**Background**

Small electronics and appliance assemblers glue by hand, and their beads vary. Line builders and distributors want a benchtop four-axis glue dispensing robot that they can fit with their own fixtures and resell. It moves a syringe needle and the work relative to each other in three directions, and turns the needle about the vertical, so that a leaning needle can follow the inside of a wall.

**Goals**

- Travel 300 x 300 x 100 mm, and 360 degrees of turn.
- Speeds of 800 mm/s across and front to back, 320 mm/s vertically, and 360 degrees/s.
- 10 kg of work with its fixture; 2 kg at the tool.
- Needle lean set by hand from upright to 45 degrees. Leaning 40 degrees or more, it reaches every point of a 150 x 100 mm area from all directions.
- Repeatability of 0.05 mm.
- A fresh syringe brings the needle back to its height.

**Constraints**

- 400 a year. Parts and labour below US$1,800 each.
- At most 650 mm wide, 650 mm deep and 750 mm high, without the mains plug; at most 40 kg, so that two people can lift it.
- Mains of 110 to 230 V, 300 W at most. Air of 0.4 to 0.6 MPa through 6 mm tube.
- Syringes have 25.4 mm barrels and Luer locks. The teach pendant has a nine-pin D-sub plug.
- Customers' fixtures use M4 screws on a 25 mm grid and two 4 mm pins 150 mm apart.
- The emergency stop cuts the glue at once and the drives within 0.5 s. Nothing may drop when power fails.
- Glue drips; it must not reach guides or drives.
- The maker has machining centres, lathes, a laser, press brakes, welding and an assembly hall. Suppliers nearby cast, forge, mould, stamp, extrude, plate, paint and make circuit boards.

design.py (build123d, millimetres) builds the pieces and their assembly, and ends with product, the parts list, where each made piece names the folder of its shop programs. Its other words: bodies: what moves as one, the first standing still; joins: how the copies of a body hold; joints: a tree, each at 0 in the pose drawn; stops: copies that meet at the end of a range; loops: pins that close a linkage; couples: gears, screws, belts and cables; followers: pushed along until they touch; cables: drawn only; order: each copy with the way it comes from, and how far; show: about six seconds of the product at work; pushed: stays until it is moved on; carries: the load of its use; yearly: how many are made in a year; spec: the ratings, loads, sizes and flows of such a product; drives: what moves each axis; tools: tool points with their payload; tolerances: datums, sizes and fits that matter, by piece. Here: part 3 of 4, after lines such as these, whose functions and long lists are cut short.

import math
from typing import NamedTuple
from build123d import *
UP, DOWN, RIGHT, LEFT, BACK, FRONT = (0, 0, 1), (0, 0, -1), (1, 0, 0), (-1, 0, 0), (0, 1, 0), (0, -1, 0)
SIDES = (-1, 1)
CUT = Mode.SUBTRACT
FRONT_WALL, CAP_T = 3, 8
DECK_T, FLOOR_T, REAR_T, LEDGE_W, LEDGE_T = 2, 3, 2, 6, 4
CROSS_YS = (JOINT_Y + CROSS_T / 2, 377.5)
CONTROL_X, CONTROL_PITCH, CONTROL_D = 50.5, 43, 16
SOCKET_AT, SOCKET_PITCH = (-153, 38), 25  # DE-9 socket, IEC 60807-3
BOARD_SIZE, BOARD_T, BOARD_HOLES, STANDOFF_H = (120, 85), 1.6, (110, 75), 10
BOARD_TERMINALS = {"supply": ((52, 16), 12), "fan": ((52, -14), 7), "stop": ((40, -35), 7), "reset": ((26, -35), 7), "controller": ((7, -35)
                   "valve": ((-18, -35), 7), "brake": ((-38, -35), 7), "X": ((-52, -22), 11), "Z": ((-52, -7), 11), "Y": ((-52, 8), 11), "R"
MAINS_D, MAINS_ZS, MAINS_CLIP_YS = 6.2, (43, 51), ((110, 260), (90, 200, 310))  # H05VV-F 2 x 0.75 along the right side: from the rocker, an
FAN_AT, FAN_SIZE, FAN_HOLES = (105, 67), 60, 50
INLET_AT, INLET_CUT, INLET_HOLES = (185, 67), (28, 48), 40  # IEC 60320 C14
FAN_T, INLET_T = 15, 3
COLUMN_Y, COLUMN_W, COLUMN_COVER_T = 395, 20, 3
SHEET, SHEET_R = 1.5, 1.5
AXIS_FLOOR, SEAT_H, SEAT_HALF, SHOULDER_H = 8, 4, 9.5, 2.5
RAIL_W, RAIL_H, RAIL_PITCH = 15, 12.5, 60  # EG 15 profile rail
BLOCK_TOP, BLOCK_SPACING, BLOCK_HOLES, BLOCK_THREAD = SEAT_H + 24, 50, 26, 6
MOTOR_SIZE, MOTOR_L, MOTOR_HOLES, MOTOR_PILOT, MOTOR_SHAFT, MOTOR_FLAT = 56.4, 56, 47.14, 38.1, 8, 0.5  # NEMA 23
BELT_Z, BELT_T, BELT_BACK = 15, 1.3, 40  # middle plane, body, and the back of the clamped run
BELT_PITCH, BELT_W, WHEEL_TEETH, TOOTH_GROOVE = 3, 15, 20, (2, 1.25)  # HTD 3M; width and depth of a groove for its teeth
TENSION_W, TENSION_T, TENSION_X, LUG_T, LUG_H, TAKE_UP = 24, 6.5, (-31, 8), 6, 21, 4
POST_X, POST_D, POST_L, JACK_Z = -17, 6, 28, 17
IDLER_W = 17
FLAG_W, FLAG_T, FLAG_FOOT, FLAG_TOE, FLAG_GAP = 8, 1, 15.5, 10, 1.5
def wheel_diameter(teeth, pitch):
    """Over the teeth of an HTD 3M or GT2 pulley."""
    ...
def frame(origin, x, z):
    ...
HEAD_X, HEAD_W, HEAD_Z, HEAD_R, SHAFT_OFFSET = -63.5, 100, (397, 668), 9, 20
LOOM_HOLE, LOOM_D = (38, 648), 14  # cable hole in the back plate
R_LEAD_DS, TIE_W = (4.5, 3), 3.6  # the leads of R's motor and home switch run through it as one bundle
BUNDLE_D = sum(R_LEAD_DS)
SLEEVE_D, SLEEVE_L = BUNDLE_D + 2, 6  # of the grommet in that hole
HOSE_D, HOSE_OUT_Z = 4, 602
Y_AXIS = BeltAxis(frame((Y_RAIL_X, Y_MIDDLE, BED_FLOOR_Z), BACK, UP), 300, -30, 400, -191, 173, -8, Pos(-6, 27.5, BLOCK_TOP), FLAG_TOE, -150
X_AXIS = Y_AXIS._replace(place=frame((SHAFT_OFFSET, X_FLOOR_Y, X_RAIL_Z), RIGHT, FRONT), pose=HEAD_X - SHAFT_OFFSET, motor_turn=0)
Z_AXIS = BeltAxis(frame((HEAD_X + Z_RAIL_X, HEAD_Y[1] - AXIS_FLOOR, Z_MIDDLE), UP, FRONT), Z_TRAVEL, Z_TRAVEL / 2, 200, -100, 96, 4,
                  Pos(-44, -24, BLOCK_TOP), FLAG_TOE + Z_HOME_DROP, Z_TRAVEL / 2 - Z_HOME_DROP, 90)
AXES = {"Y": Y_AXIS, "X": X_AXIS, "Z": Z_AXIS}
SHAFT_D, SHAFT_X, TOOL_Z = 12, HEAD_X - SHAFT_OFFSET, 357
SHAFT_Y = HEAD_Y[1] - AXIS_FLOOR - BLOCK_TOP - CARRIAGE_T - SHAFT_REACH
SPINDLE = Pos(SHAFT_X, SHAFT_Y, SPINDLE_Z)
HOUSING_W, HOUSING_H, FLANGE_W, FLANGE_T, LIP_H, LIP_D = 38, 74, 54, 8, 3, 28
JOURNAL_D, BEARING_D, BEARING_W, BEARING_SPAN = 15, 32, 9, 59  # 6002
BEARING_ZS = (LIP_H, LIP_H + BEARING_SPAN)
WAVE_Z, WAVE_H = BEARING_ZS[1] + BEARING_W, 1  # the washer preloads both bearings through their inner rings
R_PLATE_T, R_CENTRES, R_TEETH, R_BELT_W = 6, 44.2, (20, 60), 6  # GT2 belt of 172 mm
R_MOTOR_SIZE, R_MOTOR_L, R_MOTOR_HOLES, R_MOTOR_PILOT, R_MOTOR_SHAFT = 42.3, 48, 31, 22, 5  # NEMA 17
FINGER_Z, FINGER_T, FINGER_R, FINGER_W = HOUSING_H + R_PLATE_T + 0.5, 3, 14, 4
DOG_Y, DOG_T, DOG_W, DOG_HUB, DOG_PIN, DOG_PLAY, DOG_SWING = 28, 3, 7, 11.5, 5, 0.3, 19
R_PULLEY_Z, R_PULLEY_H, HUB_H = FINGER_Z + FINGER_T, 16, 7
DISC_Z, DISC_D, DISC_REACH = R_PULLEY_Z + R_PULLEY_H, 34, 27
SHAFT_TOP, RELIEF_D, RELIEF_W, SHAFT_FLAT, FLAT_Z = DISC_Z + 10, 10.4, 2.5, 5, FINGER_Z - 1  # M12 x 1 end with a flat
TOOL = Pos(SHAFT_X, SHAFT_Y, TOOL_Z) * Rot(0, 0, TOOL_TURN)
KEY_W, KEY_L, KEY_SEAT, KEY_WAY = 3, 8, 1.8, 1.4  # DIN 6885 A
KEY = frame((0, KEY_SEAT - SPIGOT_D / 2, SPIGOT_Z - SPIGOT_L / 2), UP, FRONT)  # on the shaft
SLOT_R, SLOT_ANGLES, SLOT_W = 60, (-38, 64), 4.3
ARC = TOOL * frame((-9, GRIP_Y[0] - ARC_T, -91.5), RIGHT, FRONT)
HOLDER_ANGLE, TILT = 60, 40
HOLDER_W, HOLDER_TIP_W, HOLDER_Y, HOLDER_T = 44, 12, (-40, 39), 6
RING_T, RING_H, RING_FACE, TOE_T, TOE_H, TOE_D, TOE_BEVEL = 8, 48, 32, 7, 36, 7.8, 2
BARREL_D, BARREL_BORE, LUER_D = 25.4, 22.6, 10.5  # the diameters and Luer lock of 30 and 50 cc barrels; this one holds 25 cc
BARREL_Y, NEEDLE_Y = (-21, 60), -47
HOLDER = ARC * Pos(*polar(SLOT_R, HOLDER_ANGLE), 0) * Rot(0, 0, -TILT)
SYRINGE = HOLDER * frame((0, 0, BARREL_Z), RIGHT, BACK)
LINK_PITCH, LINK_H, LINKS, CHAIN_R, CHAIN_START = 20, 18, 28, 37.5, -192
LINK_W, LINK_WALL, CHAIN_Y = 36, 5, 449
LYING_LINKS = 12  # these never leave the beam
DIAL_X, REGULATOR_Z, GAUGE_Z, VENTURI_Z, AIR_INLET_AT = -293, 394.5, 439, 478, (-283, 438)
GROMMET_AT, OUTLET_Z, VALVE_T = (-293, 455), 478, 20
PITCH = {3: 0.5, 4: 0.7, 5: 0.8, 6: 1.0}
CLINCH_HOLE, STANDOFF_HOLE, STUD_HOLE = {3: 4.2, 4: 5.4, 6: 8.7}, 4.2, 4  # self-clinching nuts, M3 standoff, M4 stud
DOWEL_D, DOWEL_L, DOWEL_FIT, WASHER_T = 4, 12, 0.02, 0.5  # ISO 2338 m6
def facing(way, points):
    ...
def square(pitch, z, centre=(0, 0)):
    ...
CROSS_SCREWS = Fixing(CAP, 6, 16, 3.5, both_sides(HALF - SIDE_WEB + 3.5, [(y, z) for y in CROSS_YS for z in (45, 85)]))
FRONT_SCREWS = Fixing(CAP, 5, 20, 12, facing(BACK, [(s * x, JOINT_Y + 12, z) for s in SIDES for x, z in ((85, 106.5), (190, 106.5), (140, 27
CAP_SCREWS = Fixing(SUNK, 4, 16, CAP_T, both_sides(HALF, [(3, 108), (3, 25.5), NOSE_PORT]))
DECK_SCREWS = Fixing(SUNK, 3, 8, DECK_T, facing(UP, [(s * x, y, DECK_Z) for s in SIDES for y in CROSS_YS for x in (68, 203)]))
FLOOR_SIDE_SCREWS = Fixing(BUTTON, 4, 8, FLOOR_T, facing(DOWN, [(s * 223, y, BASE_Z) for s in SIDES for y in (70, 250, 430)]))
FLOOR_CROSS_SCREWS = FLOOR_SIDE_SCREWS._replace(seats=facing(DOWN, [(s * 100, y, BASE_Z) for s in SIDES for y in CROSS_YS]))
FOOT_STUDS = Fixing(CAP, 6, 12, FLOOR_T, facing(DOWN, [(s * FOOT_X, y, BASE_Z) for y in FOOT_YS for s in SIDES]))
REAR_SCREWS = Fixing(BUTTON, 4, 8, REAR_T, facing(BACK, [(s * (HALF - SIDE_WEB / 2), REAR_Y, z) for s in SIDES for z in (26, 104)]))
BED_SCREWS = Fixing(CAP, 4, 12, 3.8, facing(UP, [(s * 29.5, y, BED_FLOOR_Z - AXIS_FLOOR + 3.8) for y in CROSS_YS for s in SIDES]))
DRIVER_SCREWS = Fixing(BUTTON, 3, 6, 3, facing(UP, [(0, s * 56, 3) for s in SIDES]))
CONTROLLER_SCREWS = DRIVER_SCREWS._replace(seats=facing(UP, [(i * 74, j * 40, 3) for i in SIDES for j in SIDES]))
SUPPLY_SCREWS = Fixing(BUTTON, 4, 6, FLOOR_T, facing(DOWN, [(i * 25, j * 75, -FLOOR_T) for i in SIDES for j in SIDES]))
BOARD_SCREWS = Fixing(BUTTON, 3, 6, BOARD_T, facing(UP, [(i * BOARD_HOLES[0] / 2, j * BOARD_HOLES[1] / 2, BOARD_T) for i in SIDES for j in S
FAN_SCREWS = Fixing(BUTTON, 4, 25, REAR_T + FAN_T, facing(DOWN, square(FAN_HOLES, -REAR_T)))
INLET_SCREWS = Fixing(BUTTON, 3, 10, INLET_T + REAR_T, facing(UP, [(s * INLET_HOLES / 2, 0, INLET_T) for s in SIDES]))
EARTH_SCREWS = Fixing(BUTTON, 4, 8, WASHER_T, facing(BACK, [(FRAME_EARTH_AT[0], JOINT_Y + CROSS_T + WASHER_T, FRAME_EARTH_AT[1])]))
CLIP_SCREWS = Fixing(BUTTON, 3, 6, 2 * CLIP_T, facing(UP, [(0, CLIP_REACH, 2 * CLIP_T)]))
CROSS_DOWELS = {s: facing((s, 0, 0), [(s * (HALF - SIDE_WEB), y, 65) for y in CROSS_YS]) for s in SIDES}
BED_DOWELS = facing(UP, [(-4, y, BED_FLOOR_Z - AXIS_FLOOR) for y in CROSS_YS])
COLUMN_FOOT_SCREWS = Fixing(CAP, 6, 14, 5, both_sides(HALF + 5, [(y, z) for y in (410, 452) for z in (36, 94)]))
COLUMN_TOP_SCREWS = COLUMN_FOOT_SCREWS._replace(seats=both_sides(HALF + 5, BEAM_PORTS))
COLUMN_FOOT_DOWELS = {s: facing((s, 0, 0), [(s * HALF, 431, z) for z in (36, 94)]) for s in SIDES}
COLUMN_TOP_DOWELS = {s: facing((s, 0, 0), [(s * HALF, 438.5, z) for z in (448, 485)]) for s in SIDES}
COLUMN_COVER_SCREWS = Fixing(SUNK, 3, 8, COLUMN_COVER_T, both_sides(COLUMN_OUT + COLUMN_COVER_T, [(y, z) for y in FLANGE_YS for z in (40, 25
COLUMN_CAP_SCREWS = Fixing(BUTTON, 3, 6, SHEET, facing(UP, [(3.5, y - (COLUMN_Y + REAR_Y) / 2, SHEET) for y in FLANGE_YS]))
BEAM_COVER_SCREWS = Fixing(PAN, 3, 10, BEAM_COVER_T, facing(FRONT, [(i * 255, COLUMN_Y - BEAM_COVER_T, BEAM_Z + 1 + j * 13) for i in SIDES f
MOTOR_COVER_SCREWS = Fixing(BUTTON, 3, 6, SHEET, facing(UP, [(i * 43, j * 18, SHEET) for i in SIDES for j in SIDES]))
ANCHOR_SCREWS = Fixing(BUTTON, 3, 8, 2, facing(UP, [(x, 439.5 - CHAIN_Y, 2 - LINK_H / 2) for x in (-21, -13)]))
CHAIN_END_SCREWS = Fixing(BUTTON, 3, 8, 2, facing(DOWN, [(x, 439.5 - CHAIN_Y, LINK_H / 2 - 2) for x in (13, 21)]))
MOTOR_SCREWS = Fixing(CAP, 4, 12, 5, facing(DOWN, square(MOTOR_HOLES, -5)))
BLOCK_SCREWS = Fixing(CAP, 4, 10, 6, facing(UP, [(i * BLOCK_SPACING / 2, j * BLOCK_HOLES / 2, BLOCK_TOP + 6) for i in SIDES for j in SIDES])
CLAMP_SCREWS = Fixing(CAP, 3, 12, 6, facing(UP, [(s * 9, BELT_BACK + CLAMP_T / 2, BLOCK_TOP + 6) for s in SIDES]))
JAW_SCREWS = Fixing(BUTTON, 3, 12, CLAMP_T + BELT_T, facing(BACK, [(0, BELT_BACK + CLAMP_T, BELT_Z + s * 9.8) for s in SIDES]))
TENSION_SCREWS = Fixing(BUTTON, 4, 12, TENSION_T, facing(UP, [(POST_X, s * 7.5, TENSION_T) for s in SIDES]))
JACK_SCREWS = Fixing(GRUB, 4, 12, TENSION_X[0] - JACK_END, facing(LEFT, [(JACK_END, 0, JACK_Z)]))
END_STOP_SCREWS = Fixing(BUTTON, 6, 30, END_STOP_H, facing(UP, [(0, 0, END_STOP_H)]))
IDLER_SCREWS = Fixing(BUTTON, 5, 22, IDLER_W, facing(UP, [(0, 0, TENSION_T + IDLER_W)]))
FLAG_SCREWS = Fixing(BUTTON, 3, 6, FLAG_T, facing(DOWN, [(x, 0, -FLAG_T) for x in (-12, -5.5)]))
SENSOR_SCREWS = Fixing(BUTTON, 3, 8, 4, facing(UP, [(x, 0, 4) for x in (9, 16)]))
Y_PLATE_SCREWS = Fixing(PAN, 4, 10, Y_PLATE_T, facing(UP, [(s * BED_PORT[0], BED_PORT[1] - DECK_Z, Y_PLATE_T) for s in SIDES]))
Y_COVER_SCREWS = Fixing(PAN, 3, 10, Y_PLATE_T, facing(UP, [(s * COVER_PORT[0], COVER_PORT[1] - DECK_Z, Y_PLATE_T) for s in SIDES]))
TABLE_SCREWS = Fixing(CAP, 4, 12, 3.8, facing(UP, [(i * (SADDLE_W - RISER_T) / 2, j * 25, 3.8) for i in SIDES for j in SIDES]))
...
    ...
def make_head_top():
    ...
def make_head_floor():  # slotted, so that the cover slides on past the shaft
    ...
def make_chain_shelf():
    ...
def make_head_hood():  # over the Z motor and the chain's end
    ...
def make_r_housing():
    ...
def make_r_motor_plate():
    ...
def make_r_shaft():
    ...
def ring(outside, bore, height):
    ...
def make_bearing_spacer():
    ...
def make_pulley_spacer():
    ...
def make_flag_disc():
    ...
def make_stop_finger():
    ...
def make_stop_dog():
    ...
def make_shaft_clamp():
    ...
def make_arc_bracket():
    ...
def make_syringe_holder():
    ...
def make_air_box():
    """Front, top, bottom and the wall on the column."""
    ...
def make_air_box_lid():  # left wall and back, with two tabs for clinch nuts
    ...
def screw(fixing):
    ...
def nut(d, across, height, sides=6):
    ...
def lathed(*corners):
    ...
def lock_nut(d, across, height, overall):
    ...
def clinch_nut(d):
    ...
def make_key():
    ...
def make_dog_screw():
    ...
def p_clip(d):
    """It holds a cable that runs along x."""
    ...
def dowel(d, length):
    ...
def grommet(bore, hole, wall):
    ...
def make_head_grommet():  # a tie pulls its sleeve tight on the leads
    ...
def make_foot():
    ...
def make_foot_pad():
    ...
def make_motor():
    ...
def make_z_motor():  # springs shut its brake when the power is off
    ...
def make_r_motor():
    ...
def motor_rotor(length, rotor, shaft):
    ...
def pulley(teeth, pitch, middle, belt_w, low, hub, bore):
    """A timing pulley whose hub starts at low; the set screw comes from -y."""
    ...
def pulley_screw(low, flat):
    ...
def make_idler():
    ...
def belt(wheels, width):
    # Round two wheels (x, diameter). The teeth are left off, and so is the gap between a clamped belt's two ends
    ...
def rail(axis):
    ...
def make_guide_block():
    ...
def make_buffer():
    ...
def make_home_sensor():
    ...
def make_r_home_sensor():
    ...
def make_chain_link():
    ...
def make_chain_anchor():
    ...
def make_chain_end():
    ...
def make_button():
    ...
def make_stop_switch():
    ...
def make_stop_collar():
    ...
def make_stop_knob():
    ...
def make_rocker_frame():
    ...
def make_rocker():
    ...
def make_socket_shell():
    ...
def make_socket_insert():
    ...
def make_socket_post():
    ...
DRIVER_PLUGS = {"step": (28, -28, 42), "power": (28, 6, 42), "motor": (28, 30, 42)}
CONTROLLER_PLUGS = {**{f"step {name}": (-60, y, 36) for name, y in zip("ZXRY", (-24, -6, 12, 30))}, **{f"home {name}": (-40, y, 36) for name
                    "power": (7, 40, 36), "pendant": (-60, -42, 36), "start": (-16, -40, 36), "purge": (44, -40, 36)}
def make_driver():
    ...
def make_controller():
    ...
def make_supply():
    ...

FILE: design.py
def make_fan():
    with BuildPart() as part:
        prism(window(FAN_SIZE, FAN_SIZE, 4), (0, FAN_T))
        rod(FAN_SIZE - 3, (0, FAN_T), mode=CUT)
        rod(26, (1, FAN_T))
        with Locations((0, 0, 8)), PolarLocations(20.8, 7), Locations(Rot(35, 0, 0)):
            Box(17.5, 14, 1)
        pass_holes(FAN_SCREWS)
    return part.part


def make_mains_inlet():
    with BuildPart() as part:
        prism(window(INLET_HOLES + 9, INLET_CUT[1] + 4, 6), (0, INLET_T))
        prism(window(INLET_CUT[0] - 0.4, INLET_CUT[1] - 0.4, 2), (-45, 0))
        prism(profile(mirrored([(12.2, -3), (12.2, 9), (7.5, 13.5)])), (-13, 3), Plane.XY.shift_origin((0, 5, 0)), CUT)
        block(22, (-19, -9), (3, 4))
        for x, y in ((-7, 8), (7, 8), (0, 12)):
            block((x - 1, x + 1), (y - 2, y + 2), (-13, 0))
        pass_holes(INLET_SCREWS)
    return part.part


def make_gland():
    with BuildPart() as part:
        turned([(0, -8), (6, -8), (6, 5.5), (8.4, 5.5), (8.4, 16), (6, 22), (0, 22)])
        prism(polygon(15, 6), (0, 3.5))
        rod(4.2, (-8, 22), mode=CUT)
    return part.part


# ================================================================ Bought parts: air and glue
def make_regulator():
    with BuildPart() as part:
        block(40, 40, (-49, -SHEET))
        turned([(0, -SHEET), (15, -SHEET), (15, 8), (13, 8), (13, 24, 2.5), (9, 24), (9, 23.4), (0, 23.4)])
        with PolarLocations(13.3, 12):
            rod(2.4, (10, 24), mode=CUT)
        for x, z, d in ((AIR_INLET_AT[0] - DIAL_X, COLUMN_Y - AIR_INLET_AT[1], 10), (0, -42, 8), (-15, -30, 8)):
            rod(d, (0, 7), facing(BACK, [(x, 20, z)]))
        rod(8, (-52, -49), [(-13, 5)])
    return part.part


def make_gauge():
    with BuildPart() as part:
        turned([(0, -28), (4, -28), (4, -22), (17, -22), (17, 0), (18.6, 0), (18.6, 6, 1.5), (15, 6), (15, 1), (0.75, 1), (0.75, 3), (0, 3)])
    return part.part


def make_gauge_dial():
    with BuildPart() as part:
        rod(30, (1, 2))
        rod(2, (1, 2), mode=CUT)
        with Locations((0, 0, 2)), PolarLocations(12.5, 21, -45, 283.5):
            Box(3, 0.5, 0.6, mode=CUT)
    return part.part


def make_gauge_hand():
    with BuildPart() as part:
        prism(profile(mirrored([(0.9, -4), (0.3, 13)])), (2.4, 2.8))
        rod(3.4, (2, 3.2))
        rod(1.5, (2, 3), mode=CUT)
    return part.part


def make_venturi():
    with BuildPart() as part:
        block((-20, 9), 20, (-36, -SHEET))
        turned([(0, -SHEET), (4, -SHEET), (4, 7), (1.5, 7), (1.5, 9), (3.7, 9), (3.7, 15, 0.8), (0, 15)])
        rod(8, (0, 11), facing(RIGHT, [(9, 0, -18)]))
    return part.part


def make_air_inlet():
    with BuildPart() as part:
        turned([(3, -16), (5, -16), (5, 8), (3.8, 8), (3.8, 10), (5.2, 10), (5.2, 12.5), (3, 12.5)])
        prism(polygon(11, 6), (0, 4))
        rod(6, (0, 4), mode=CUT)
    return part.part


def make_valve():
    with BuildPart() as part:
        block((-VALVE_T, 0), (-10, 8), (-16, 14))
        block((-VALVE_T + 1, -1), (-9, 7), (-46, -16))
        rod(6, (0, 3), facing(RIGHT, [(0, 0, 0)]))
        pass_holes(VALVE_SCREWS.on(VALVE.inverse()))
    return part.part


def make_syringe():  # its Luer-lock collar stands on the holder's toe
    r, bore, (cone, top), seat = BARREL_D / 2, BARREL_BORE / 2, BARREL_Y, HOLDER_Y[0] + TOE_T
    with BuildPart() as part:
        turned([(0.8, cone - 14), (2, cone - 14), (2, cone - 8), (TOE_D / 2, cone - 8), (TOE_D / 2, seat), (LUER_D / 2, seat), (LUER_D / 2, cone - 7.5),
                (r, cone), (r, top), (bore, top), (bore, cone + 0.6), (0.8, cone - 7.5)])
        prism(slots([(0, 0)], 36, BARREL_D + 1), (top - 2, top))
        rod(BARREL_BORE, (top - 2, top), mode=CUT)
    return part.part


def make_piston():
    bore, cone = BARREL_BORE / 2, BARREL_Y[0]
    return lathed((0, cone + 2), (bore, cone + 9), (bore, cone + 20), (bore - 1, cone + 20), (bore - 1, cone + 10), (0, cone + 3.5))


def make_needle():
    cone = BARREL_Y[0]
    return lathed((0.3, NEEDLE_Y), (0.55, NEEDLE_Y), (0.55, NEEDLE_Y + 3.5), (1.6, cone - 19), (3.8, cone - 18), (3.8, cone - 8), (2, cone - 8), (2, cone - 14), (0.3, cone - 14))


def make_adapter():  # its barb is as thick as the hose that is pushed over it
    top, bore = BARREL_Y[1], BARREL_BORE / 2
    side = [(17, top - 4.5), (22.5, top - 4.5), (22.5, top + 6, 1.5), (4, top + 8)]
    with BuildPart() as part:
        prism(profile(mirrored(side)), (-8, 8), Plane.XZ)
        rod(44.8, (top - 5, top + 9), mode=Mode.INTERSECT)
        for s in SIDES:  # a rib is left along the top
            block(46, (s * 1.5, s * 9), (top + 4, top + 9), CUT)
        block(36.4, 20, (top - 2.1, top), CUT)
        block(BARREL_D + 4, 20, (top - 5, top), CUT)
        turned([(0, top - 11), (bore - 0.2, top - 11), (bore - 0.2, top - 8.5), (bore - 1.6, top - 8.5), (bore - 1.6, top - 5.5), (bore - 0.2, top - 5.5), (bore - 0.2, top),
                (13.5, top), (13.5, top + 3), (3.8, top + 5), (3.8, top + 13, 1.5), (2.1, top + 13), (2.1, top + 25), (0, top + 25)])
        rod(2, (top - 11, top + 25), mode=CUT)
    return part.part


def make_adapter_seal():
    with BuildPart() as part:
        Torus(10.5, 1)
    return part.part


# ================================================================ Places of the drives' pieces
def each_axis(place):
    """One place for each of Y, X and Z, from a function of the axis."""
    return [place(axis) for axis in AXES.values()]


MOTORS = each_axis(lambda a: a.place * motor_place(a))
IDLERS = each_axis(lambda a: a.place * idler_place(a))
WHEELS = each_axis(lambda a: a.place * motor_place(a) * Pos(0, 0, AXIS_FLOOR))
BELTS = each_axis(lambda a: a.place * Pos(0, a.loop, BELT_Z))
CARRIAGES = each_axis(lambda a: a.carriage)
CLAMPS = each_axis(lambda a: a.carriage * Pos(a.clamp, 0, 0))
END_STOPS = [axis.place * stop for axis in AXES.values() for stop in axis.end_stops]
FLAGS = each_axis(lambda a: a.carriage * a.flag)
SENSORS = each_axis(lambda a: a.place * a.sensor)
PULLEY_LOW, R_BELT_Z = BELT_Z - BELT_W / 2 - 1.5 - HUB_H, DISC_Z - 1.5 - R_BELT_W / 2
R_WHEEL = SPINDLE * Pos(R_CENTRES, 0, 0)
PULLEY_SCREWS = pulley_screw(PULLEY_LOW, MOTOR_SHAFT / 2 - MOTOR_FLAT).on(*WHEELS)
R_PULLEY_SCREWS = [pulley_screw(R_PULLEY_Z, R_MOTOR_SHAFT / 2 - MOTOR_FLAT).on(R_WHEEL), pulley_screw(R_PULLEY_Z, SHAFT_FLAT).on(SPINDLE)]

# Dowels, by the copy that they are pressed into.
DOWEL_SEATS = {"Left side-1": COLUMN_FOOT_DOWELS[-1], "Right side-1": COLUMN_FOOT_DOWELS[1], "Beam-1": COLUMN_TOP_DOWELS[-1] + COLUMN_TOP_DOWELS[1],
               "Y saddle-1": [TABLE * p for p in TABLE_DOWELS], "X carriage-1": PLATE_DOWELS, "Z slide-1": [SPINDLE * p for p in HOUSING_DOWELS],
               **{f"Cross member-{k + 1}": [pair[k] for pair in (*CROSS_DOWELS.values(), BED_DOWELS)] for k in range(len(CROSS_YS))}}
DOWELS = [(seat, place) for seat, places in DOWEL_SEATS.items() for place in places]
LINK_PLACES = [Pos(x, CHAIN_Y, z) * Rot(0, -angle, 0) for (x, z), angle in zip(chain_pins(), link_angles())]
ALL_RAIL_SCREWS = rail_screws(Y_AXIS)._replace(seats=[seat for a in AXES.values() for seat in rail_screws(a).on(a.place).seats])
SCREWS = {
    "Cross member screw": [CROSS_SCREWS],
    "Front screw": [FRONT_SCREWS],
    "Cap screw": [CAP_SCREWS],
    "Deck screw": [DECK_SCREWS],
    "Panel screw": [FLOOR_SIDE_SCREWS, FLOOR_CROSS_SCREWS, REAR_SCREWS, BOX_SCREWS],
    "Unit screw": [DRIVER_SCREWS.on(*DRIVERS.values()), CONTROLLER_SCREWS.on(CONTROLLER)],
    "Supply screw": [SUPPLY_SCREWS.on(SUPPLY)],
    "Inlet screw": [INLET_SCREWS.on(INLET)],
    "Earth screw": [EARTH_SCREWS],
    "Clip screw": [CLIP_SCREWS.on(*MAINS_CLIPS, *HOSE_CLIPS, LEAD_CLIP)],
    "Board screw": [BOARD_SCREWS.on(BOARD)],
    "Fan screw": [FAN_SCREWS.on(FAN)],
    "Column screw": [COLUMN_FOOT_SCREWS, COLUMN_TOP_SCREWS],
    "Column cover screw": [COLUMN_COVER_SCREWS],
    "Cover screw": [BEAM_COVER_SCREWS, Y_COVER_SCREWS.on(*Y_PLATES)],
    "Sheet screw": [COLUMN_CAP_SCREWS.on(*COLUMN_CAPS), MOTOR_COVER_SCREWS.on(MOTOR_COVER), LID_SCREWS],
    "Bed screw": [BED_SCREWS],
    "End plate screw": [Y_PLATE_SCREWS.on(*Y_PLATES)],
    "Table screw": [TABLE_SCREWS.on(TABLE)],
    "Rail screw": [ALL_RAIL_SCREWS],
    "End stop screw": [END_STOP_SCREWS.on(*END_STOPS)],
    "Block screw": [BLOCK_SCREWS.on(*CARRIAGES)],
    "Motor screw": [MOTOR_SCREWS.on(*MOTORS)],
    "Pulley screw": [PULLEY_SCREWS, *R_PULLEY_SCREWS],
    "Tension screw": [TENSION_SCREWS.on(*IDLERS)],
    "Jack screw": [JACK_SCREWS.on(*IDLERS)],
    "Idler screw": [IDLER_SCREWS.on(*IDLERS)],
    "Clamp screw": [CLAMP_SCREWS.on(*CLAMPS)],
    "Clamp plate screw": [JAW_SCREWS.on(*CLAMPS)],
    "Flag screw": [FLAG_SCREWS.on(*FLAGS)],
    "Small screw": [SENSOR_SCREWS.on(*SENSORS), R_SENSOR_SCREWS.on(R_SENSOR), ANCHOR_SCREWS.on(ANCHOR), CHAIN_END_SCREWS.on(CHAIN_HEAD)],
    "Back plate screw": [PLATE_SCREWS, SHELF_SCREWS],
    "Head cover screw": [HEAD_SCREWS, HOOD_SCREWS],
    "Housing screw": [HOUSING_SCREWS.on(SPINDLE)],
    "R plate screw": [R_PLATE_SCREWS.on(SPINDLE)],
    "R motor screw": [R_MOTOR_SCREWS.on(SPINDLE)],
    "Pinch screw": [PINCH_SCREWS.on(TOOL)],
    "Shaft end screw": [SHAFT_END_SCREWS.on(TOOL)],
    "Arc screw": [ARC_SCREWS.on(ARC)],
    "Tilt screw": [PIVOT_SCREWS.on(HOLDER)],
    "Barrel screw": [BARREL_SCREWS.on(HOLDER)],
    "Needle screw": [TOE_SCREWS.on(HOLDER)],
    "Valve screw": [VALVE_SCREWS],
}


def placed(shape, places):
    return [place * shape for place in places]


def seats(name):
    return [seat for fixing in SCREWS[name] for seat in fixing.seats]


def screws(name):
    return placed(screw(SCREWS[name][0]), seats(name))


def inside(places, depth):
    """Where nuts lie behind a panel of that thickness."""
    return [place * Pos(0, 0, -depth) * Rot(180, 0, 0) for place in places]


EARTH_SEATS = [EARTH_STUDS[0] * Pos(0, 0, FLOOR_T), EARTH_STUDS[1] * Pos(0, 0, REAR_T), EARTH_SCREWS.seats[0] * Pos(0, 0, -WASHER_T)]

if __name__ == "__main__":
    assembly = Compound(children=[
        Location() * make_front_section(),  # Front section-1
        Location() * make_left_cap(),  # Left cap-1
        Location() * make_right_cap(),  # Right cap-1
        Location() * make_left_side(),  # Left side-1
        Location() * make_right_side(),  # Right side-1
        *placed(make_cross_member(), [Pos(0, y, 0) for y in CROSS_YS]),  # Cross member
        Location() * make_left_deck(),  # Left deck-1
        Location() * make_right_deck(),  # Right deck-1
        Location() * make_floor_panel(),  # Floor panel-1
        Location() * make_rear_panel(),  # Rear panel-1
        *placed(make_foot(), FOOT_STUDS.seats),  # Foot
        *placed(make_foot_pad(), FOOT_STUDS.seats),  # Foot pad
        *placed(clinch_nut(FOOT_STUDS.d), inside(FOOT_STUDS.seats[2:], FLOOR_T)),  # Foot nut
        *screws("Cross member screw"),  # Cross member screw
        *screws("Front screw"),  # Front screw
        *screws("Cap screw"),  # Cap screw
        *screws("Deck screw"),  # Deck screw
        *screws("Panel screw"),  # Panel screw
        *placed(make_button(), BUTTONS),  # Push button
        STOP * make_stop_collar(),  # Stop collar-1
        STOP * make_stop_switch(),  # Emergency stop switch-1
        STOP * make_stop_knob(),  # Emergency stop button-1
        *placed(nut(CONTROL_D, 19, 3), inside(CONTROLS, FRONT_WALL)),  # Switch nut
        ROCKER * make_rocker_frame(),  # Mains switch-1
        ROCKER * make_rocker(),  # Mains rocker-1
        SOCKET * make_socket_shell(),  # Pendant socket-1
        SOCKET * make_socket_insert(),  # Pendant socket insert-1
        *placed(make_socket_post(), [SOCKET * Pos(s * SOCKET_PITCH / 2, 0, 0) for s in SIDES]),  # Socket post
        *placed(make_driver(), DRIVERS.values()),  # Stepper driver
        CONTROLLER * make_controller(),  # Motion controller-1
        SUPPLY * make_supply(),  # Power supply-1
        *screws("Unit screw"),  # Unit screw
        *screws("Supply screw"),  # Supply screw
        BOARD * make_relay_board(),  # Relay board-1
        *placed(ring(STANDOFF_HOLE, 3, STANDOFF_H), STANDOFFS),  # Standoff
        *screws("Board screw"),  # Board screw
        *placed(lathed((0, 0), (2, 0), (2, 11.5), (1.55, 12), (0, 12)), EARTH_STUDS),  # Earth stud
        *placed(ring(8, 4.3, WASHER_T), EARTH_SEATS),  # Earth washer
        *placed(nut(4, 7, 3.2), [seat * Pos(0, 0, WASHER_T) for seat in EARTH_SEATS[:2]]),  # Earth nut
        *screws("Earth screw"),  # Earth screw
        *placed(p_clip(MAINS_D), MAINS_CLIPS),  # Mains cable clip
        *screws("Clip screw"),  # Clip screw
        FAN * make_fan(),  # Fan-1
        *screws("Fan screw"),  # Fan screw
        *placed(lock_nut(4, 7, 3.2, 5), inside(seats("Fan screw"), FAN_SCREWS.grip)),  # Fan nut
        INLET * make_mains_inlet(),  # Mains inlet-1
        *screws("Inlet screw"),  # Inlet screw
        *placed(lock_nut(3, 5.5, 2.4, 4), inside(seats("Inlet screw"), INLET_SCREWS.grip)),  # Inlet nut
        GLAND * make_gland(),  # Cable gland-1
        *placed(nut(12, 15, 3), inside([GLAND], REAR_T)),  # Gland nut

        Location() * make_left_column(),  # Left column-1
        Location() * make_right_column(),  # Right column-1
        Location() * make_left_column_cover(),  # Left column cover-1
        Location() * make_right_column_cover(),  # Right column cover-1
        *placed(make_column_cap(), COLUMN_CAPS),  # Column cap
        X_AXIS.place * make_beam(),  # Beam-1
        Location() * make_beam_cover(),  # Beam cover-1
        MOTOR_COVER * make_motor_cover(),  # Motor cover-1
        *screws("Column screw"),  # Column screw
        *screws("Column cover screw"),  # Column cover screw
        *screws("Cover screw"),  # Cover screw
        *screws("Sheet screw"),  # Sheet screw
        *placed(dowel(DOWEL_D, DOWEL_L), [place * Pos(0, 0, -DOWEL_L / 2) for _, place in DOWELS]),  # Dowel

        Y_AXIS.place * make_y_bed(),  # Y bed-1
        Location() * make_y_cover(),  # Y cover-1
        *placed(make_y_end_plate(), Y_PLATES),  # Y end plate
        *screws("Bed screw"),  # Bed screw
        *screws("End plate screw"),  # End plate screw
        Y_AXIS.carriage * make_y_saddle(),  # Y saddle-1
        TABLE * make_table(),  # Table-1
        *screws("Table screw"),  # Table screw

        *placed(rail(Y_AXIS), [Y_AXIS.place, X_AXIS.place]),  # Rail
        Z_AXIS.place * rail(Z_AXIS),  # Z rail-1
        *screws("Rail screw"),  # Rail screw
        *placed(make_guide_block(), [place * Pos(s * BLOCK_SPACING / 2, 0, 0) for place in CARRIAGES for s in SIDES]),  # Guide block
        *screws("Block screw"),  # Block screw
        *placed(make_end_stop(), END_STOPS),  # End stop
        *screws("End stop screw"),  # End stop screw
        *placed(make_buffer(), END_STOPS),  # Buffer
        *placed(make_motor(), MOTORS[:2]),  # Stepper motor
        *placed(motor_rotor(MOTOR_L, 35, MOTOR_SHAFT), MOTORS[:2]),  # Stepper rotor
        MOTORS[2] * make_z_motor(),  # Z motor-1
        MOTORS[2] * motor_rotor(MOTOR_L, 35, MOTOR_SHAFT),  # Z rotor-1
        *screws("Motor screw"),  # Motor screw
        *placed(pulley(WHEEL_TEETH, BELT_PITCH, BELT_Z, BELT_W, PULLEY_LOW, 18, MOTOR_SHAFT), WHEELS),  # Pulley
        *screws("Pulley screw"),  # Pulley screw
        *placed(make_tension_block(), IDLERS),  # Tension block
        *placed(dowel(POST_D, POST_L), [place * Pos(POST_X, 0, -AXIS_FLOOR) for place in IDLERS]),  # Tension post
        *screws("Tension screw"),  # Tension screw
        *screws("Jack screw"),  # Jack screw
        *placed(make_idler(), IDLERS),  # Idler
        *placed(ring(7.54, 5, IDLER_W), [place * Pos(0, 0, TENSION_T) for place in IDLERS]),  # Idler bearing
        *screws("Idler screw"),  # Idler screw
        *placed(belt([(x, Y_AXIS.wheel_d) for x in (Y_AXIS.idler, Y_AXIS.pulley)], BELT_W), BELTS[:2]),  # Belt
        BELTS[2] * belt([(x, Z_AXIS.wheel_d) for x in (Z_AXIS.idler, Z_AXIS.pulley)], BELT_W),  # Z belt-1
        *placed(make_belt_clamp(), CLAMPS),  # Belt clamp
        *placed(make_belt_clamp_plate(), CLAMPS),  # Belt clamp plate
        *screws("Clamp screw"),  # Clamp screw
        *screws("Clamp plate screw"),  # Clamp plate screw
        *placed(make_home_flag(), FLAGS[:2]),  # Home flag
        FLAGS[2] * make_z_home_flag(),  # Z home flag-1
        *screws("Flag screw"),  # Flag screw
        *placed(make_home_sensor(), SENSORS),  # Home switch
        R_SENSOR * make_r_home_sensor(),  # R home switch-1
        *screws("Small screw"),  # Small screw

        X_AXIS.carriage * make_x_carriage(),  # X carriage-1
        Z_AXIS.place * make_z_back_plate(),  # Z back plate-1
        *screws("Back plate screw"),  # Back plate screw
        LOOM * Pos(0, 0, -AXIS_FLOOR) * make_head_grommet(),  # Head grommet-1
        LOOM * Pos(0, 0, -AXIS_FLOOR - 1 - TIE_W) * ring(SLEEVE_D + 3, SLEEVE_D, TIE_W),  # Lead tie-1
        *placed(p_clip(HOSE_D), HOSE_CLIPS),  # Hose clip
        Z_AXIS.carriage * make_z_slide(),  # Z slide-1
        LEAD_CLIP * p_clip(BUNDLE_D),  # Lead clip-1
        Location() * make_head_cover(),  # Head cover-1
        Pos(SHAFT_X, SHAFT_Y, HEAD_Z[1] - SHEET) * make_head_top(),  # Head top-1
        Pos(SHAFT_X, SHAFT_Y, HEAD_Z[0]) * make_head_floor(),  # Head floor-1
        Location() * make_chain_shelf(),  # Chain shelf-1
        Location() * make_head_hood(),  # Head hood-1
        *screws("Head cover screw"),  # Head cover screw
        ANCHOR * make_chain_anchor(),  # Chain anchor-1
        *placed(make_chain_link(), LINK_PLACES),  # Chain link
        CHAIN_HEAD * make_chain_end(),  # Chain end-1

        SPINDLE * make_r_housing(),  # R housing-1
        *screws("Housing screw"),  # Housing screw
        SPINDLE * make_r_shaft(),  # R shaft-1
        *placed(ring(20.4, JOURNAL_D, BEARING_W), [SPINDLE * Pos(0, 0, z) for z in BEARING_ZS]),  # Bearing inner ring
        *placed(ring(BEARING_D, 21.1, BEARING_W), [SPINDLE * Pos(0, 0, z) for z in BEARING_ZS]),  # Bearing outer ring
        SPINDLE * Pos(0, 0, LIP_H + BEARING_W) * make_bearing_spacer(),  # Bearing spacer-1
        SPINDLE * Pos(0, 0, WAVE_Z) * ring(31.5, 26.5, WAVE_H),  # Wave washer-1
        SPINDLE * Pos(0, 0, WAVE_Z) * make_pulley_spacer(),  # Pulley spacer-1
        SPINDLE * make_r_motor_plate(),  # R motor plate-1
        *screws("R plate screw"),  # R plate screw
        DOG * make_stop_dog(),  # Stop dog-1
        DOG * make_dog_screw(),  # Dog screw-1
        SPINDLE * Pos(0, 0, FINGER_Z) * make_stop_finger(),  # Stop finger-1
        R_MOTOR * make_r_motor(),  # R motor-1
        R_MOTOR * motor_rotor(R_MOTOR_L, 25, R_MOTOR_SHAFT),  # R rotor-1
        *screws("R motor screw"),  # R motor screw
        R_WHEEL * pulley(R_TEETH[0], 2, R_BELT_Z, R_BELT_W, R_PULLEY_Z, 16, R_MOTOR_SHAFT),  # R motor pulley-1
        SPINDLE * pulley(R_TEETH[1], 2, R_BELT_Z, R_BELT_W, R_PULLEY_Z, 24, SHAFT_D),  # R shaft pulley-1
        SPINDLE * Pos(0, 0, R_BELT_Z) * belt([(0, wheel_diameter(R_TEETH[1], 2)), (R_CENTRES, wheel_diameter(R_TEETH[0], 2))], R_BELT_W),  # R belt-1
        SPINDLE * Pos(0, 0, DISC_Z) * make_flag_disc(),  # Flag disc-1
        SPINDLE * Pos(0, 0, DISC_Z + FLAG_T) * nut(SHAFT_D, 18, 6),  # Locknut-1

        SPINDLE * KEY * make_key(),  # Shaft key-1
        TOOL * make_shaft_clamp(),  # Shaft clamp-1
        TOOL * Pos(0, 0, -1) * ring(12, 4.3, 1),  # Shaft end washer-1
        *screws("Shaft end screw"),  # Shaft end screw
        *screws("Pinch screw"),  # Pinch screw
        ARC * make_arc_bracket(),  # Arc bracket-1
        *screws("Arc screw"),  # Arc screw
        HOLDER * make_syringe_holder(),  # Syringe holder-1
        *screws("Tilt screw"),  # Tilt screw
        HOLDER * Pos(0, 0, -PIVOT_SCREWS.grip) * ring(8, 4.3, WASHER_T),  # Tilt washer-1
        *screws("Barrel screw"),  # Barrel screw
        *screws("Needle screw"),  # Needle screw
        SYRINGE * make_syringe(),  # Syringe-1
        SYRINGE * make_piston(),  # Syringe piston-1
        SYRINGE * make_needle(),  # Needle-1
        SYRINGE * make_adapter(),  # Air adapter-1
        SYRINGE * Pos(0, 0, BARREL_Y[1] - 7) * make_adapter_seal(),  # Adapter seal-1

        Location() * make_air_box(),  # Air box-1
        Location() * make_air_box_lid(),  # Air box lid-1
        *placed(clinch_nut(LID_SCREWS.d), inside(LID_SCREWS.seats, 2 * SHEET)),  # Lid nut
        *placed(clinch_nut(BOX_SCREWS.d), inside(BOX_SCREWS.seats, SHEET + COLUMN_COVER_T)),  # Air box nut
        REGULATOR * make_regulator(),  # Regulator-1
        REGULATOR * nut(30, 33.5, 7, 8),  # Regulator nut-1
        GAUGE * make_gauge(),  # Gauge-1
        GAUGE * make_gauge_dial(),  # Gauge dial-1
        GAUGE * Rot(0, 0, 130) * make_gauge_hand(),  # Gauge hand-1
        GAUGE * lathed((0, 4.5), (15, 4.5), (15, 5.5), (0, 5.5)),  # Gauge window-1
        *placed(nut(34, 38, 4, 8), inside([GAUGE], SHEET)),  # Gauge nut
        VENTURI * make_venturi(),  # Venturi-1
        VENTURI * nut(8, 11, 3),  # Venturi nut-1
        AIR_INLET * make_air_inlet(),  # Air inlet-1
        *placed(nut(10, 13, 3), inside([AIR_INLET], SHEET)),  # Air inlet nut
        VALVE * make_valve(),  # Dispensing valve-1
        *screws("Valve screw"),  # Valve screw
        *placed(ring(7, 3.2, WASHER_T), inside(VALVE_SCREWS.seats, 0)),  # Valve washer
        GROMMET * grommet(4.2, 7, SHEET),  # Grommet-1
        GROMMET * Pos(0, 0, SHEET + 1) * ring(8, 4, TIE_W),  # Cable tie-1
    ])


# ================================================================ Product: pieces
ALU, EXTRUDED, ALU_SHEET = "aluminium 6061-T6", "aluminium 6063-T6", "aluminium 5052-H32"
STEEL_SHEET, STAINLESS = "steel DC01", "stainless steel 304"
SILVER, BRIGHT, GREY, PALE = "#d2d3d3 anodised", "aluminium", "#9c9d9b paint", "#d6d7d7 paint"


def made(material, finish, *names):
    return {name: {"folder": name.lower().replace(" ", "_"), "material": material, "finish": finish} for name in names}


def bought(name, material, finish, grams, *threads):
    return {"bought": name, "material": material, "finish": finish, "grams": grams, **({"threads": list(threads)} if threads else {})}


def thread(d, z, at=(0, 0), pitch=None, male=False):
    return {"male": male, "d": d, "pitch": pitch or PITCH[d], "from": [*at, z[0]], "to": [*at, z[1]]}


def set_screw_thread(low, hub, bore):
    return {"male": False, "d": 4, "pitch": PITCH[4], "from": [0, -hub / 2, low + HUB_H / 2], "to": [0, -bore / 2, low + HUB_H / 2]}


def panel_nut(d, pitch, height, material="brass C360", finish="chrome", grams=3):
    return bought(f"panel nut M{d}x{pitch}", material, finish, grams, thread(d, (0, height), pitch=pitch))


NEMA_23 = "stepper motor NEMA 23, 57 x 56, 1.2 N m, 2.8 A, with keyed socket"
BRAKED_NEMA_23 = "stepper motor NEMA 23, 57 x 56, 1.2 N m, 2.8 A, with power-off brake 1.5 N m, 24 V 4 W, and keyed sockets"
NEMA_17 = "stepper motor NEMA 17, 42 x 48, 0.45 N m, 1.7 A, with keyed socket"
GUIDE, IDLER = "profile rail guide EG 15 with two blocks", "idler pulley of 20 teeth with two ball bearings and spacers, bore 5"
CHAIN, FOOT = "cable chain 14 x 26, pitch 20, R 37.5, with end brackets", "machine foot 34 x 18, M6, with rubber pad"
STOP_SWITCH, MAINS_SWITCH = "emergency stop switch 16 mm, turn to release, two NC contacts 24 V 3 A", "two-pole rocker switch KCD2 250 V 16 A, red, with shrouded tabs"
PENDANT, MANOMETER, BARREL = "D-sub socket DE-9", "panel pressure gauge 40 mm, 0 to 1 MPa", "dispensing syringe 25.4 x 95 with piston and needle"
LOCKED = ("Motor screw", "Pulley screw", "Idler screw", "Jack screw", "Tension screw", "Block screw", "End stop screw", "Clamp screw", "Clamp plate screw",
          "Flag screw", "Back plate screw", "Housing screw", "R plate screw", "R motor screw", "Arc screw", "Shaft end screw")

PIECES = {
    **made(EXTRUDED, SILVER, "Front section", "Left side", "Right side", "Left column", "Right column", "Beam", "Beam cover", "Y bed"),
    **made(EXTRUDED, BRIGHT, "Y cover", "Y saddle", "X carriage", "Z back plate"),
    **made(ALU, GREY, "Left cap", "Right cap"),
    **made(ALU, BRIGHT, "Cross member", "Table", "Belt clamp", "Belt clamp plate", "Tension block", "End stop", "Z slide", "Chain shelf", "R housing", "R motor plate"),
    **made(ALU, "#e4e4e2 anodised", "Shaft clamp", "Arc bracket", "Syringe holder"),
    **made(ALU, BRIGHT, "Bearing spacer", "Pulley spacer"),
    **made(STAINLESS, STAINLESS, "Left deck", "Right deck"),
    **made(STEEL_SHEET, PALE, "Floor panel", "Rear panel", "Air box", "Air box lid"),
    **made(STEEL_SHEET, "zinc steel", "Home flag", "Z home flag", "Flag disc", "Stop finger", "Stop dog"),
    **made(ALU_SHEET, SILVER, "Left column cover", "Right column cover", "Column cap", "Y end plate", "Motor cover"),
    **made(ALU_SHEET, GREY, "Head cover", "Head top", "Head floor", "Head hood"),
    **made("alloy steel 42CrMo4", "chrome", "R shaft"),
    **made("FR4", "green", "Relay board"),

    **{name: {"bought": fixings[0].name + " with thread lock" * (name in LOCKED)} for name, fixings in SCREWS.items()},
    **{name: {"bought": SCREWS[name][0].name, "finish": STAINLESS} for name in ("Cap screw", "Deck screw", "Column cover screw", "Sheet screw", "Head cover screw")},
    "Small screw": {"bought": f"{SENSOR_SCREWS.name} with nylon patch"},  # thread lock would crack the R home switch's case
    **{name: {"bought": f"{SCREWS[name][0].name} with nylon tip"} for name in ("Barrel screw", "Needle screw")},
    "Dowel": {"bought": f"ISO2338 {DOWEL_D}x{DOWEL_L}"}, "Tension post": {"bought": f"ISO2338 {POST_D}x{POST_L}"},
    "Foot nut": {"bought": "CLINCH M6"}, "Standoff": {"bought": f"STANDOFF M3x{STANDOFF_H}"}, "Earth stud": {"bought": "STUD M4x12"},
    "Lid nut": {"bought": "CLINCH M3"}, "Air box nut": {"bought": "CLINCH M4"}, "Fan nut": {"bought": "ISO10511 M4"}, "Inlet nut": {"bought": "ISO10511 M3"},
    "Earth nut": {"bought": "ISO4032 M4"}, "Locknut": {"bought": "ISO4035 M12x1 with thread lock"}, "Valve washer": {"bought": "ISO7089 M3"},
    "Earth washer": bought("serrated lock washer DIN 6798 for M4", "spring steel", "zinc steel", 0.2),
    "Tilt washer": bought("small washer ISO 7092 for M4", STAINLESS, STAINLESS, 0.2), "Shaft end washer": bought("large washer ISO 7093 for M4", STAINLESS, STAINLESS, 0.8),
    "Shaft key": bought(f"parallel key DIN 6885 A {KEY_W} x {KEY_W} x {KEY_L}", "steel C45", "steel", 0.5),
    "Dog screw": bought("shoulder screw M4, shoulder 5 x 3.3, with thread lock", STAINLESS, STAINLESS, 2.4, thread(4, (0, -5), male=True)),

    "Mains cable clip": bought("P-clip for 6 mm cable", "PA6", "white plastic", 0.4), "Hose clip": bought("P-clip for 4 mm tube", "PA6", "white plastic", 0.3),
    "Lead clip": bought(f"P-clip for a {BUNDLE_D} mm bundle", "PA6", "white plastic", 0.5),
    "Bearing inner ring": {"bought": "BEARING 6002"}, "Bearing outer ring": {"bought": "BEARING 6002"}, "Cable gland": {"bought": "GLAND M12"},
    "Gland nut": panel_nut(12, 1.5, 3, "PA6", "black plastic", 1),
    "Wave washer": {**bought("wave spring washer 26.5 x 31.5 for bearing 6002, free height 2.2", "spring steel", "blackened steel", 1), "flexible": True},
    "Foot": bought(FOOT, "mild steel S235", "chrome", 70, thread(6, (0, -12), male=True)), "Foot pad": bought(FOOT, "rubber", "black rubber", 3),

    "Rail": bought(GUIDE, "bearing steel 100Cr6", "steel", 500), "Z rail": bought(GUIDE, "bearing steel 100Cr6", "steel", 250),
    "Guide block": bought(GUIDE, "bearing steel 100Cr6", "steel", 90, *[thread(4, (BLOCK_TOP, BLOCK_TOP - BLOCK_THREAD), (0, s * BLOCK_HOLES / 2)) for s in SIDES]),
    "Buffer": bought("self-adhesive rubber buffer 15 x 7 x 4, 90 Shore A", "rubber", "black rubber", 0.5),
    "Stepper motor": bought(NEMA_23, "mild steel S235", "black paint", 480), "Stepper rotor": bought(NEMA_23, "mild steel S235", "steel", 220),
    "Z motor": bought(BRAKED_NEMA_23, "mild steel S235", "black paint", 830), "Z rotor": bought(BRAKED_NEMA_23, "mild steel S235", "steel", 220),
    "R motor": bought(NEMA_17, "mild steel S235", "black paint", 260, *[thread(3, (0, -5), at[:2]) for at in square(R_MOTOR_HOLES, 0)]),
    "R rotor": bought(NEMA_17, "mild steel S235", "steel", 90),
    "Pulley": bought("timing pulley HTD 3M, 20 teeth, 15 wide, bore 8", ALU, BRIGHT, 15, set_screw_thread(PULLEY_LOW, 18, MOTOR_SHAFT)),
    "R motor pulley": bought("timing pulley GT2, 20 teeth, 6 wide, bore 5", ALU, BRIGHT, 6, set_screw_thread(R_PULLEY_Z, 16, R_MOTOR_SHAFT)),
    "R shaft pulley": bought("timing pulley GT2, 60 teeth, 6 wide, bore 12", ALU, BRIGHT, 32, set_screw_thread(R_PULLEY_Z, 24, SHAFT_D)),
    "Idler": bought(IDLER, ALU, BRIGHT, 10), "Idler bearing": bought(IDLER, "bearing steel 100Cr6", "steel", 3),
    "Belt": bought("timing belt HTD 3M, 15 wide, steel cord, cut to length", "rubber", "black rubber", 30),
    "Z belt": bought("timing belt HTD 3M, 15 wide, steel cord, cut to length", "rubber", "black rubber", 17),
    "R belt": bought("timing belt GT2 172, 6 wide", "rubber", "black rubber", 2),
    "Home switch": bought("flat inductive home switch 27 x 10 x 6, range 3 mm, 12 to 24 V, NPN", "PBT-GF30", "black plastic", 4),
    "R home switch": bought("slotted optical home switch 5 to 24 V, NPN", "PC", "black plastic", 4),
    "Chain anchor": bought(CHAIN, "PA6-GF30", "black plastic", 6), "Chain link": bought(CHAIN, "PA6-GF30", "black plastic", 6),
    "Chain end": bought(CHAIN, "PA6-GF30", "black plastic", 6),

    "Push button": bought("metal push button 16 mm, 24 V 2 A", STAINLESS, STAINLESS, 14, thread(CONTROL_D, (0, -17), pitch=1, male=True)),
    "Switch nut": panel_nut(CONTROL_D, 1, 3),
    "Stop collar": bought("emergency stop legend ring 34 x 16", "ABS", "#f2d21c plastic", 1),
    "Emergency stop switch": bought(STOP_SWITCH, "PA6", "#f2d21c plastic", 14, thread(CONTROL_D, (0, -16), pitch=1, male=True)),
    "Emergency stop button": bought(STOP_SWITCH, "PA6", "#d0202e plastic", 6),
    "Mains switch": bought(MAINS_SWITCH, "PA6", "black plastic", 9), "Mains rocker": bought(MAINS_SWITCH, "PC", "#d81e1e plastic", 2),
    "Pendant socket": bought(PENDANT, STEEL_SHEET, "chrome", 6, *[thread(3, (-FRONT_WALL, -FRONT_WALL - 3), (s * SOCKET_PITCH / 2, 0)) for s in SIDES]),
    "Pendant socket insert": bought(PENDANT, "PBT-GF30", "#2f7fc4 plastic", 2),
    "Socket post": bought("D-sub jack post M3", "brass C360", "chrome", 1, thread(3, (0, -7), male=True)),
    "Mains inlet": bought("mains inlet IEC C14 250 V 6 A with filter and fuse T3.15A", "PA6", "black plastic", 70),
    "Power supply": bought("enclosed power supply 100 to 240 V in, 24 V 14.6 A 350 W", ALU_SHEET, BRIGHT, 760,
                           *[thread(4, (0, 5), tuple(seat.position)[:2]) for seat in SUPPLY_SCREWS.seats]),
    "Stepper driver": bought("microstep driver 20 to 50 V, 4.2 A, with brake output", ALU_SHEET, "black paint", 280),
    "Motion controller": bought("four-axis dispensing controller 24 V 5 W, 4 NPN home inputs, 8 PNP in, 8 PNP out, RS232", STEEL_SHEET, "dark grey paint", 450),
    "Fan": bought("fan 60 x 15, 24 V 2 W", "PBT-GF30", "black plastic", 40),

    "Regulator": bought("panel pressure regulator 0.05 to 0.7 MPa", "PA6-GF30", "black plastic", 160, thread(30, (0, 8), pitch=1.5, male=True)),
    "Regulator nut": panel_nut(30, 1.5, 7, "acetal (POM)", "black plastic"),
    "Gauge": bought(MANOMETER, STEEL_SHEET, "black paint", 45, thread(34, (0, -22), pitch=1, male=True)),
    "Gauge dial": bought(MANOMETER, ALU_SHEET, "white paint", 2), "Gauge hand": bought(MANOMETER, ALU_SHEET, "black paint", 0.1),
    "Gauge window": bought(MANOMETER, "PC", "clear", 1), "Gauge nut": panel_nut(34, 1, 4, grams=8),
    "Venturi": bought("vacuum ejector with needle valve and silencer, for suck-back", "brass C360", "chrome", 60, thread(8, (0, 7), pitch=0.75, male=True)),
    "Venturi nut": panel_nut(8, 0.75, 3, grams=1),
    "Air inlet": bought("bulkhead push-in fitting for 6 mm tube", "brass C360", "chrome", 14, thread(10, (0, -16), pitch=1, male=True)),
    "Air inlet nut": panel_nut(10, 1, 3, grams=2),
    "Dispensing valve": bought("3/2 solenoid valve 24 V 2.5 W, 0.8 MPa", ALU, BRIGHT, 60),
    "Grommet": bought("grommet 4 x 7", "rubber", "black rubber", 0.3), "Head grommet": bought(f"sleeved grommet {BUNDLE_D} x {LOOM_D} for an 8 mm wall", "rubber", "black rubber", 1),
    **dict.fromkeys(("Cable tie", "Lead tie"), bought(f"cable tie {TIE_W}", "PA6", "black plastic", 0.3)),
    "Syringe": bought(BARREL, "PP", "clear", 9), "Syringe piston": bought(BARREL, "HDPE", "white plastic", 2),
    "Needle": bought(BARREL, "PP", "#d8c8c8 plastic", 0.5),
    "Air adapter": bought("syringe air adapter for 25.4 mm barrels", "acetal (POM)", "#12904a plastic", 12), "Adapter seal": {"bought": "ORING 19x2"},
}


# ================================================================ Product: bodies and joints
def copies(name, first, last=None):
    return [f"{name}-{k}" for k in range(first, (last or first) + 1)]


def ones(*names):
    return [f"{name}-1" for name in names]


def share(k, **counts):
    """The copies that the k-th belt axis has of pieces that each axis has so many of."""
    return [copy for name, n in counts.items() for copy in copies(name.replace("_", " "), k * n + 1, k * n + n)]


def point(place, at=(0, 0, 0)):
    return [round(v, 3) for v in (place * Pos(at)).position]


def way(place, along=UP):
    return [round(v, 5) for v in (place * Pos(along)).position - place.position]


def rides(k):
    """What rides on the carriage of the k-th belt axis."""
    return share(k, Guide_block=2, Block_screw=4, Belt_clamp=1, Belt_clamp_plate=1, Clamp_screw=2, Clamp_plate_screw=2, Flag_screw=2) + [FLAG_COPIES[k]]


def dowels_in(copy):
    return [f"Dowel-{k}" for k, (seat, _) in enumerate(DOWELS, 1) if seat == copy]


RAIL_COPIES, BELT_COPIES = copies("Rail", 1, 2) + ones("Z rail"), copies("Belt", 1, 2) + ones("Z belt")
FLAG_COPIES, PULLEY_COPIES, IDLER_COPIES = copies("Home flag", 1, 2) + ones("Z home flag"), copies("Pulley", 1, 3), copies("Idler", 1, 3)
MOTOR_COPIES = [share(k, Stepper_motor=1, Stepper_rotor=1) for k in range(2)] + [ones("Z motor", "Z rotor")]
RAIL_SCREW_SPANS, CARRIERS, RIDERS = [(1, 7), (8, 14), (15, 18)], ["frame", "frame", "head"], ["table", "head", "slide"]
FREE_LINKS = range(LYING_LINKS + 1, LINKS)
PINS, BENDS, LINK_SWING = chain_pins(), link_bends(), 31


def link_body(number):  # links that never bend go with the beam or the head
    return "frame" if number <= LYING_LINKS else "head" if number == LINKS else f"link {number}"


BODIES = {
    "frame": ones("Front section"),
    "table": ones("Y saddle", "Table") + rides(0) + copies("Table screw", 1, 4) + dowels_in("Y saddle-1"),
    "head": ones("X carriage", "Z back plate", "Z rail", "Z belt", "Z motor", "Head cover", "Head top", "Head floor", "Chain shelf", "Head hood", "Chain end")
    + ones("Head grommet", "Lead tie") + rides(1) + share(2, End_stop=2, End_stop_screw=2, Buffer=2, Motor_screw=4)
    + share(2, Tension_block=1, Tension_post=1, Tension_screw=2, Jack_screw=1, Idler_bearing=1, Idler_screw=1, Home_switch=1, Small_screw=2)
    + copies("Rail screw", *RAIL_SCREW_SPANS[2]) + copies("Back plate screw", 1, 7) + dowels_in("X carriage-1") + copies("Head cover screw", 1, 12)
    + copies("Small screw", 11, 12) + copies("Chain link", LINKS) + copies("Hose clip", 1, 3) + copies("Clip screw", 6, 8),
    "slide": ones("Z slide", "R housing", "Wave washer", "R motor plate", "R motor", "R belt", "R home switch", "Dog screw") + rides(2) + copies("Small screw", 7, 8)
    + ones("Lead clip") + copies("Clip screw", 9)
    + dowels_in("Z slide-1") + copies("Bearing outer ring", 1, 2) + copies("Housing screw", 1, 4) + copies("R plate screw", 1, 4) + copies("R motor screw", 1, 4),
    "shaft": ones("R shaft", "Bearing spacer", "Pulley spacer", "R shaft pulley", "Flag disc", "Locknut", "Shaft clamp", "Pinch screw", "Arc bracket")
    + ones("Stop finger", "Shaft key", "Shaft end washer", "Shaft end screw") + copies("Bearing inner ring", 1, 2) + copies("Arc screw", 1, 3) + ["Pulley screw-5"],
    "dog": ones("Stop dog"),
    "pivot": ones("Tilt washer"),
    "holder": ones("Syringe holder", "Tilt screw", "Barrel screw", "Needle screw", "Syringe", "Syringe piston", "Needle", "Air adapter", "Adapter seal"),
    **{f"{name} rotor": share(k, Pulley_screw=1) + [MOTOR_COPIES[k][1], PULLEY_COPIES[k]] for k, name in enumerate(AXES)},
    **{f"{name} idler": [IDLER_COPIES[k]] for k, name in enumerate(AXES)},
    "R rotor": ones("R rotor", "R motor pulley") + ["Pulley screw-4"],
    **{link_body(n): copies("Chain link", n) for n in FREE_LINKS},
}

JOINS = [
    *[[f"Dowel-{k}", seat, "press"] for k, (seat, _) in enumerate(DOWELS, 1)],
    *[[f"Tension post-{k}", floor, "press"] for k, floor in enumerate(ones("Y bed", "Beam", "Z back plate"), 1)],
    *[[copy, "Floor panel-1", "press"] for copy in copies("Foot nut", 1, 2) + copies("Standoff", 1, 4) + ones("Earth stud")],
    ["Earth stud-2", "Rear panel-1", "press"],
    *[[copy, "Air box lid-1", "press"] for copy in copies("Lid nut", 1, 4)],
    *[[copy, "Left column cover-1", "press"] for copy in copies("Air box nut", 1, 2)],
    *[[f"Buffer-{k}", f"End stop-{k}", "glue"] for k in range(1, len(END_STOPS) + 1)],
    *[[copy, "R housing-1", "glue"] for copy in copies("Bearing outer ring", 1, 2)],
    ["Head top-1", "Head cover-1", "weld"], ["Head floor-1", "Head cover-1", "weld"],
    ["Shaft clamp-1", "R shaft-1", "clamp"], ["Mains switch-1", "Front section-1", "snap"],
    ["Gauge dial-1", "Gauge-1", "glue"], ["Gauge hand-1", "Gauge-1", "press"], ["Gauge window-1", "Gauge-1", "press"],
    # The seal is only squeezed, by a fifth; the adapter is held by a quarter turn of its ears under the barrel's flange
    ["Adapter seal-1", "Syringe-1", "press"], ["Adapter seal-1", "Air adapter-1", "press"],
]


def hinge(name, on, moves, place, **more):
    return {"name": name, "type": "hinge", "on": on, "moves": moves, "at": point(place), "axis": way(place), **more}


JOINTS = [
    *[{"name": name, "type": "slide", "on": CARRIERS[k], "moves": RIDERS[k], "at": point(axis.carriage, (0, 0, SEAT_H + RAIL_H / 2)),
       "axis": way(axis.place, RIGHT), "range": axis.limits} for k, (name, axis) in enumerate(AXES.items())],
    # Z homes first, then R, X and Y. With the syringe upright near the arc's crown, Z's home is its upper limit;
    # swivelled upright at the arc's right end, it turns under the head over the whole stroke.
    hinge("R", "slide", "shaft", SPINDLE * Pos(0, 0, HOUSING_H / 2), range=[-180, 180]),
    hinge("dog", "slide", "dog", DOG * Pos(0, 0, DOG_T / 2), range=[-DOG_SWING, DOG_SWING]),
    # One screw, tightened from behind the arc, clamps both settings: the holder's place along the arc, and its lean about that screw.
    hinge("tilt", "shaft", "pivot", ARC, range=[HOLDER_ANGLE - SLOT_ANGLES[1], HOLDER_ANGLE - SLOT_ANGLES[0]], holds_by=ones("Tilt washer", "Arc bracket")),
    hinge("swivel", "pivot", "holder", HOLDER, holds_by=ones("Tilt screw", "Tilt washer")),
    *[hinge(f"{name} rotor", CARRIERS[k], f"{name} rotor", MOTORS[k]) for k, name in enumerate(AXES)],
    *[hinge(f"{name} idler", CARRIERS[k], f"{name} idler", IDLERS[k] * Pos(0, 0, BELT_Z)) for k, name in enumerate(AXES)],
    hinge("R rotor", "slide", "R rotor", R_MOTOR),
    *[hinge(link_body(n), link_body(n - 1), link_body(n), frame((PINS[n - 1][0], CHAIN_Y, PINS[n - 1][1]), RIGHT, FRONT), limp=True,
            range=[round(end - BENDS[n - 1], 2) for end in (0, LINK_SWING)]) for n in FREE_LINKS],
]

# Each belt's clamped run lies on the wheels' +y side, and moves against their turn.
COUPLES = [
    *[{"follows": f"{name} rotor", "drive": name, "ratio": -360 / (WHEEL_TEETH * BELT_PITCH), "between": [PULLEY_COPIES[k], f"Belt clamp-{k + 1}"], "belt": BELT_COPIES[k]}
      for k, (name, axis) in enumerate(AXES.items())],
    *[{"follows": f"{name} idler", "drive": f"{name} rotor", "between": [IDLER_COPIES[k], PULLEY_COPIES[k]], "belt": BELT_COPIES[k]} for k, name in enumerate(AXES)],
    {"follows": "R rotor", "drive": "R", "between": ones("R motor pulley", "R shaft pulley"), "belt": "R belt-1"},
]


# ================================================================ Product: cables
def lead(d, finish, *stations):
    """A cable through points, with rounded corners. A name among them is the body that carries the points after it, a number their radius."""
    corners, radii, body, radius = [], [], "frame", 3.3 * d
    for station in stations:
        if isinstance(station, str):
            body = station
        elif isinstance(station, int):
            radius = station
        else:
            corners.append((body, Vector(*station)))
            radii.append(radius)
    legs = [b - a for (_, a), (_, b) in zip(corners, corners[1:])]
    turns = [0] + [math.tan(math.radians(a.get_angle(b)) / 2) for a, b in zip(legs, legs[1:])] + [0]
    through = [(*corners[0], legs[0])]
    for k in range(1, len(legs)):
        body, corner = corners[k]
        back = min([radii[k] * turns[k]] + [legs[n].length * turns[k] / (turns[n] + turns[n + 1] + 1e-9) for n in (k - 1, k)])
        through += [(body, corner - legs[k - 1].normalized() * back, legs[k - 1]), (body, corner + legs[k].normalized() * back, legs[k])]
    through.append((*corners[-1], legs[-1]))
    apart = [here for here, after in zip(through, through[1:]) if (here[1] - after[1]).length > 0.5] + through[-1:]
    return {"d": d, "finish": finish, "through": [[body, [round(v, 2) for v in at], [round(v, 3) for v in to.normalized()]] for body, at, to in apart]}


def over(start, end, z, *between):
    """Up from one plug, along at that height, and down into another."""
    return [start, *[(x, y, z) for x, y in (start[:2], *between, end[:2])], end]


def terminal(name):
    at, height = BOARD_TERMINALS[name]
    return point(BOARD, (*at, BOARD_T + height))


def controller(name):
    return point(CONTROLLER, CONTROLLER_PLUGS[name])


def driver(axis, name):
    return point(DRIVERS[axis], DRIVER_PLUGS[name])


class Layer(NamedTuple):
    """Where a layer of cables runs: in the base, into and up the left column, along and out of the beam, and off the chain's pins."""
    base_z: float
    way_z: float
    column_x: float
    beam_z: float
    rise_x: float
    chain: float


THICK, THIN = Layer(80, 74, -253.3, 466, -207, -2.5), Layer(68, 66, -258, 473, -212.5, 3)
POWER_Z, STEP_Z, EARTH_Z, HANGING = 74, 86, 68, 120
THIN_LANES = (445, 448.7, 452.4, 456.1)
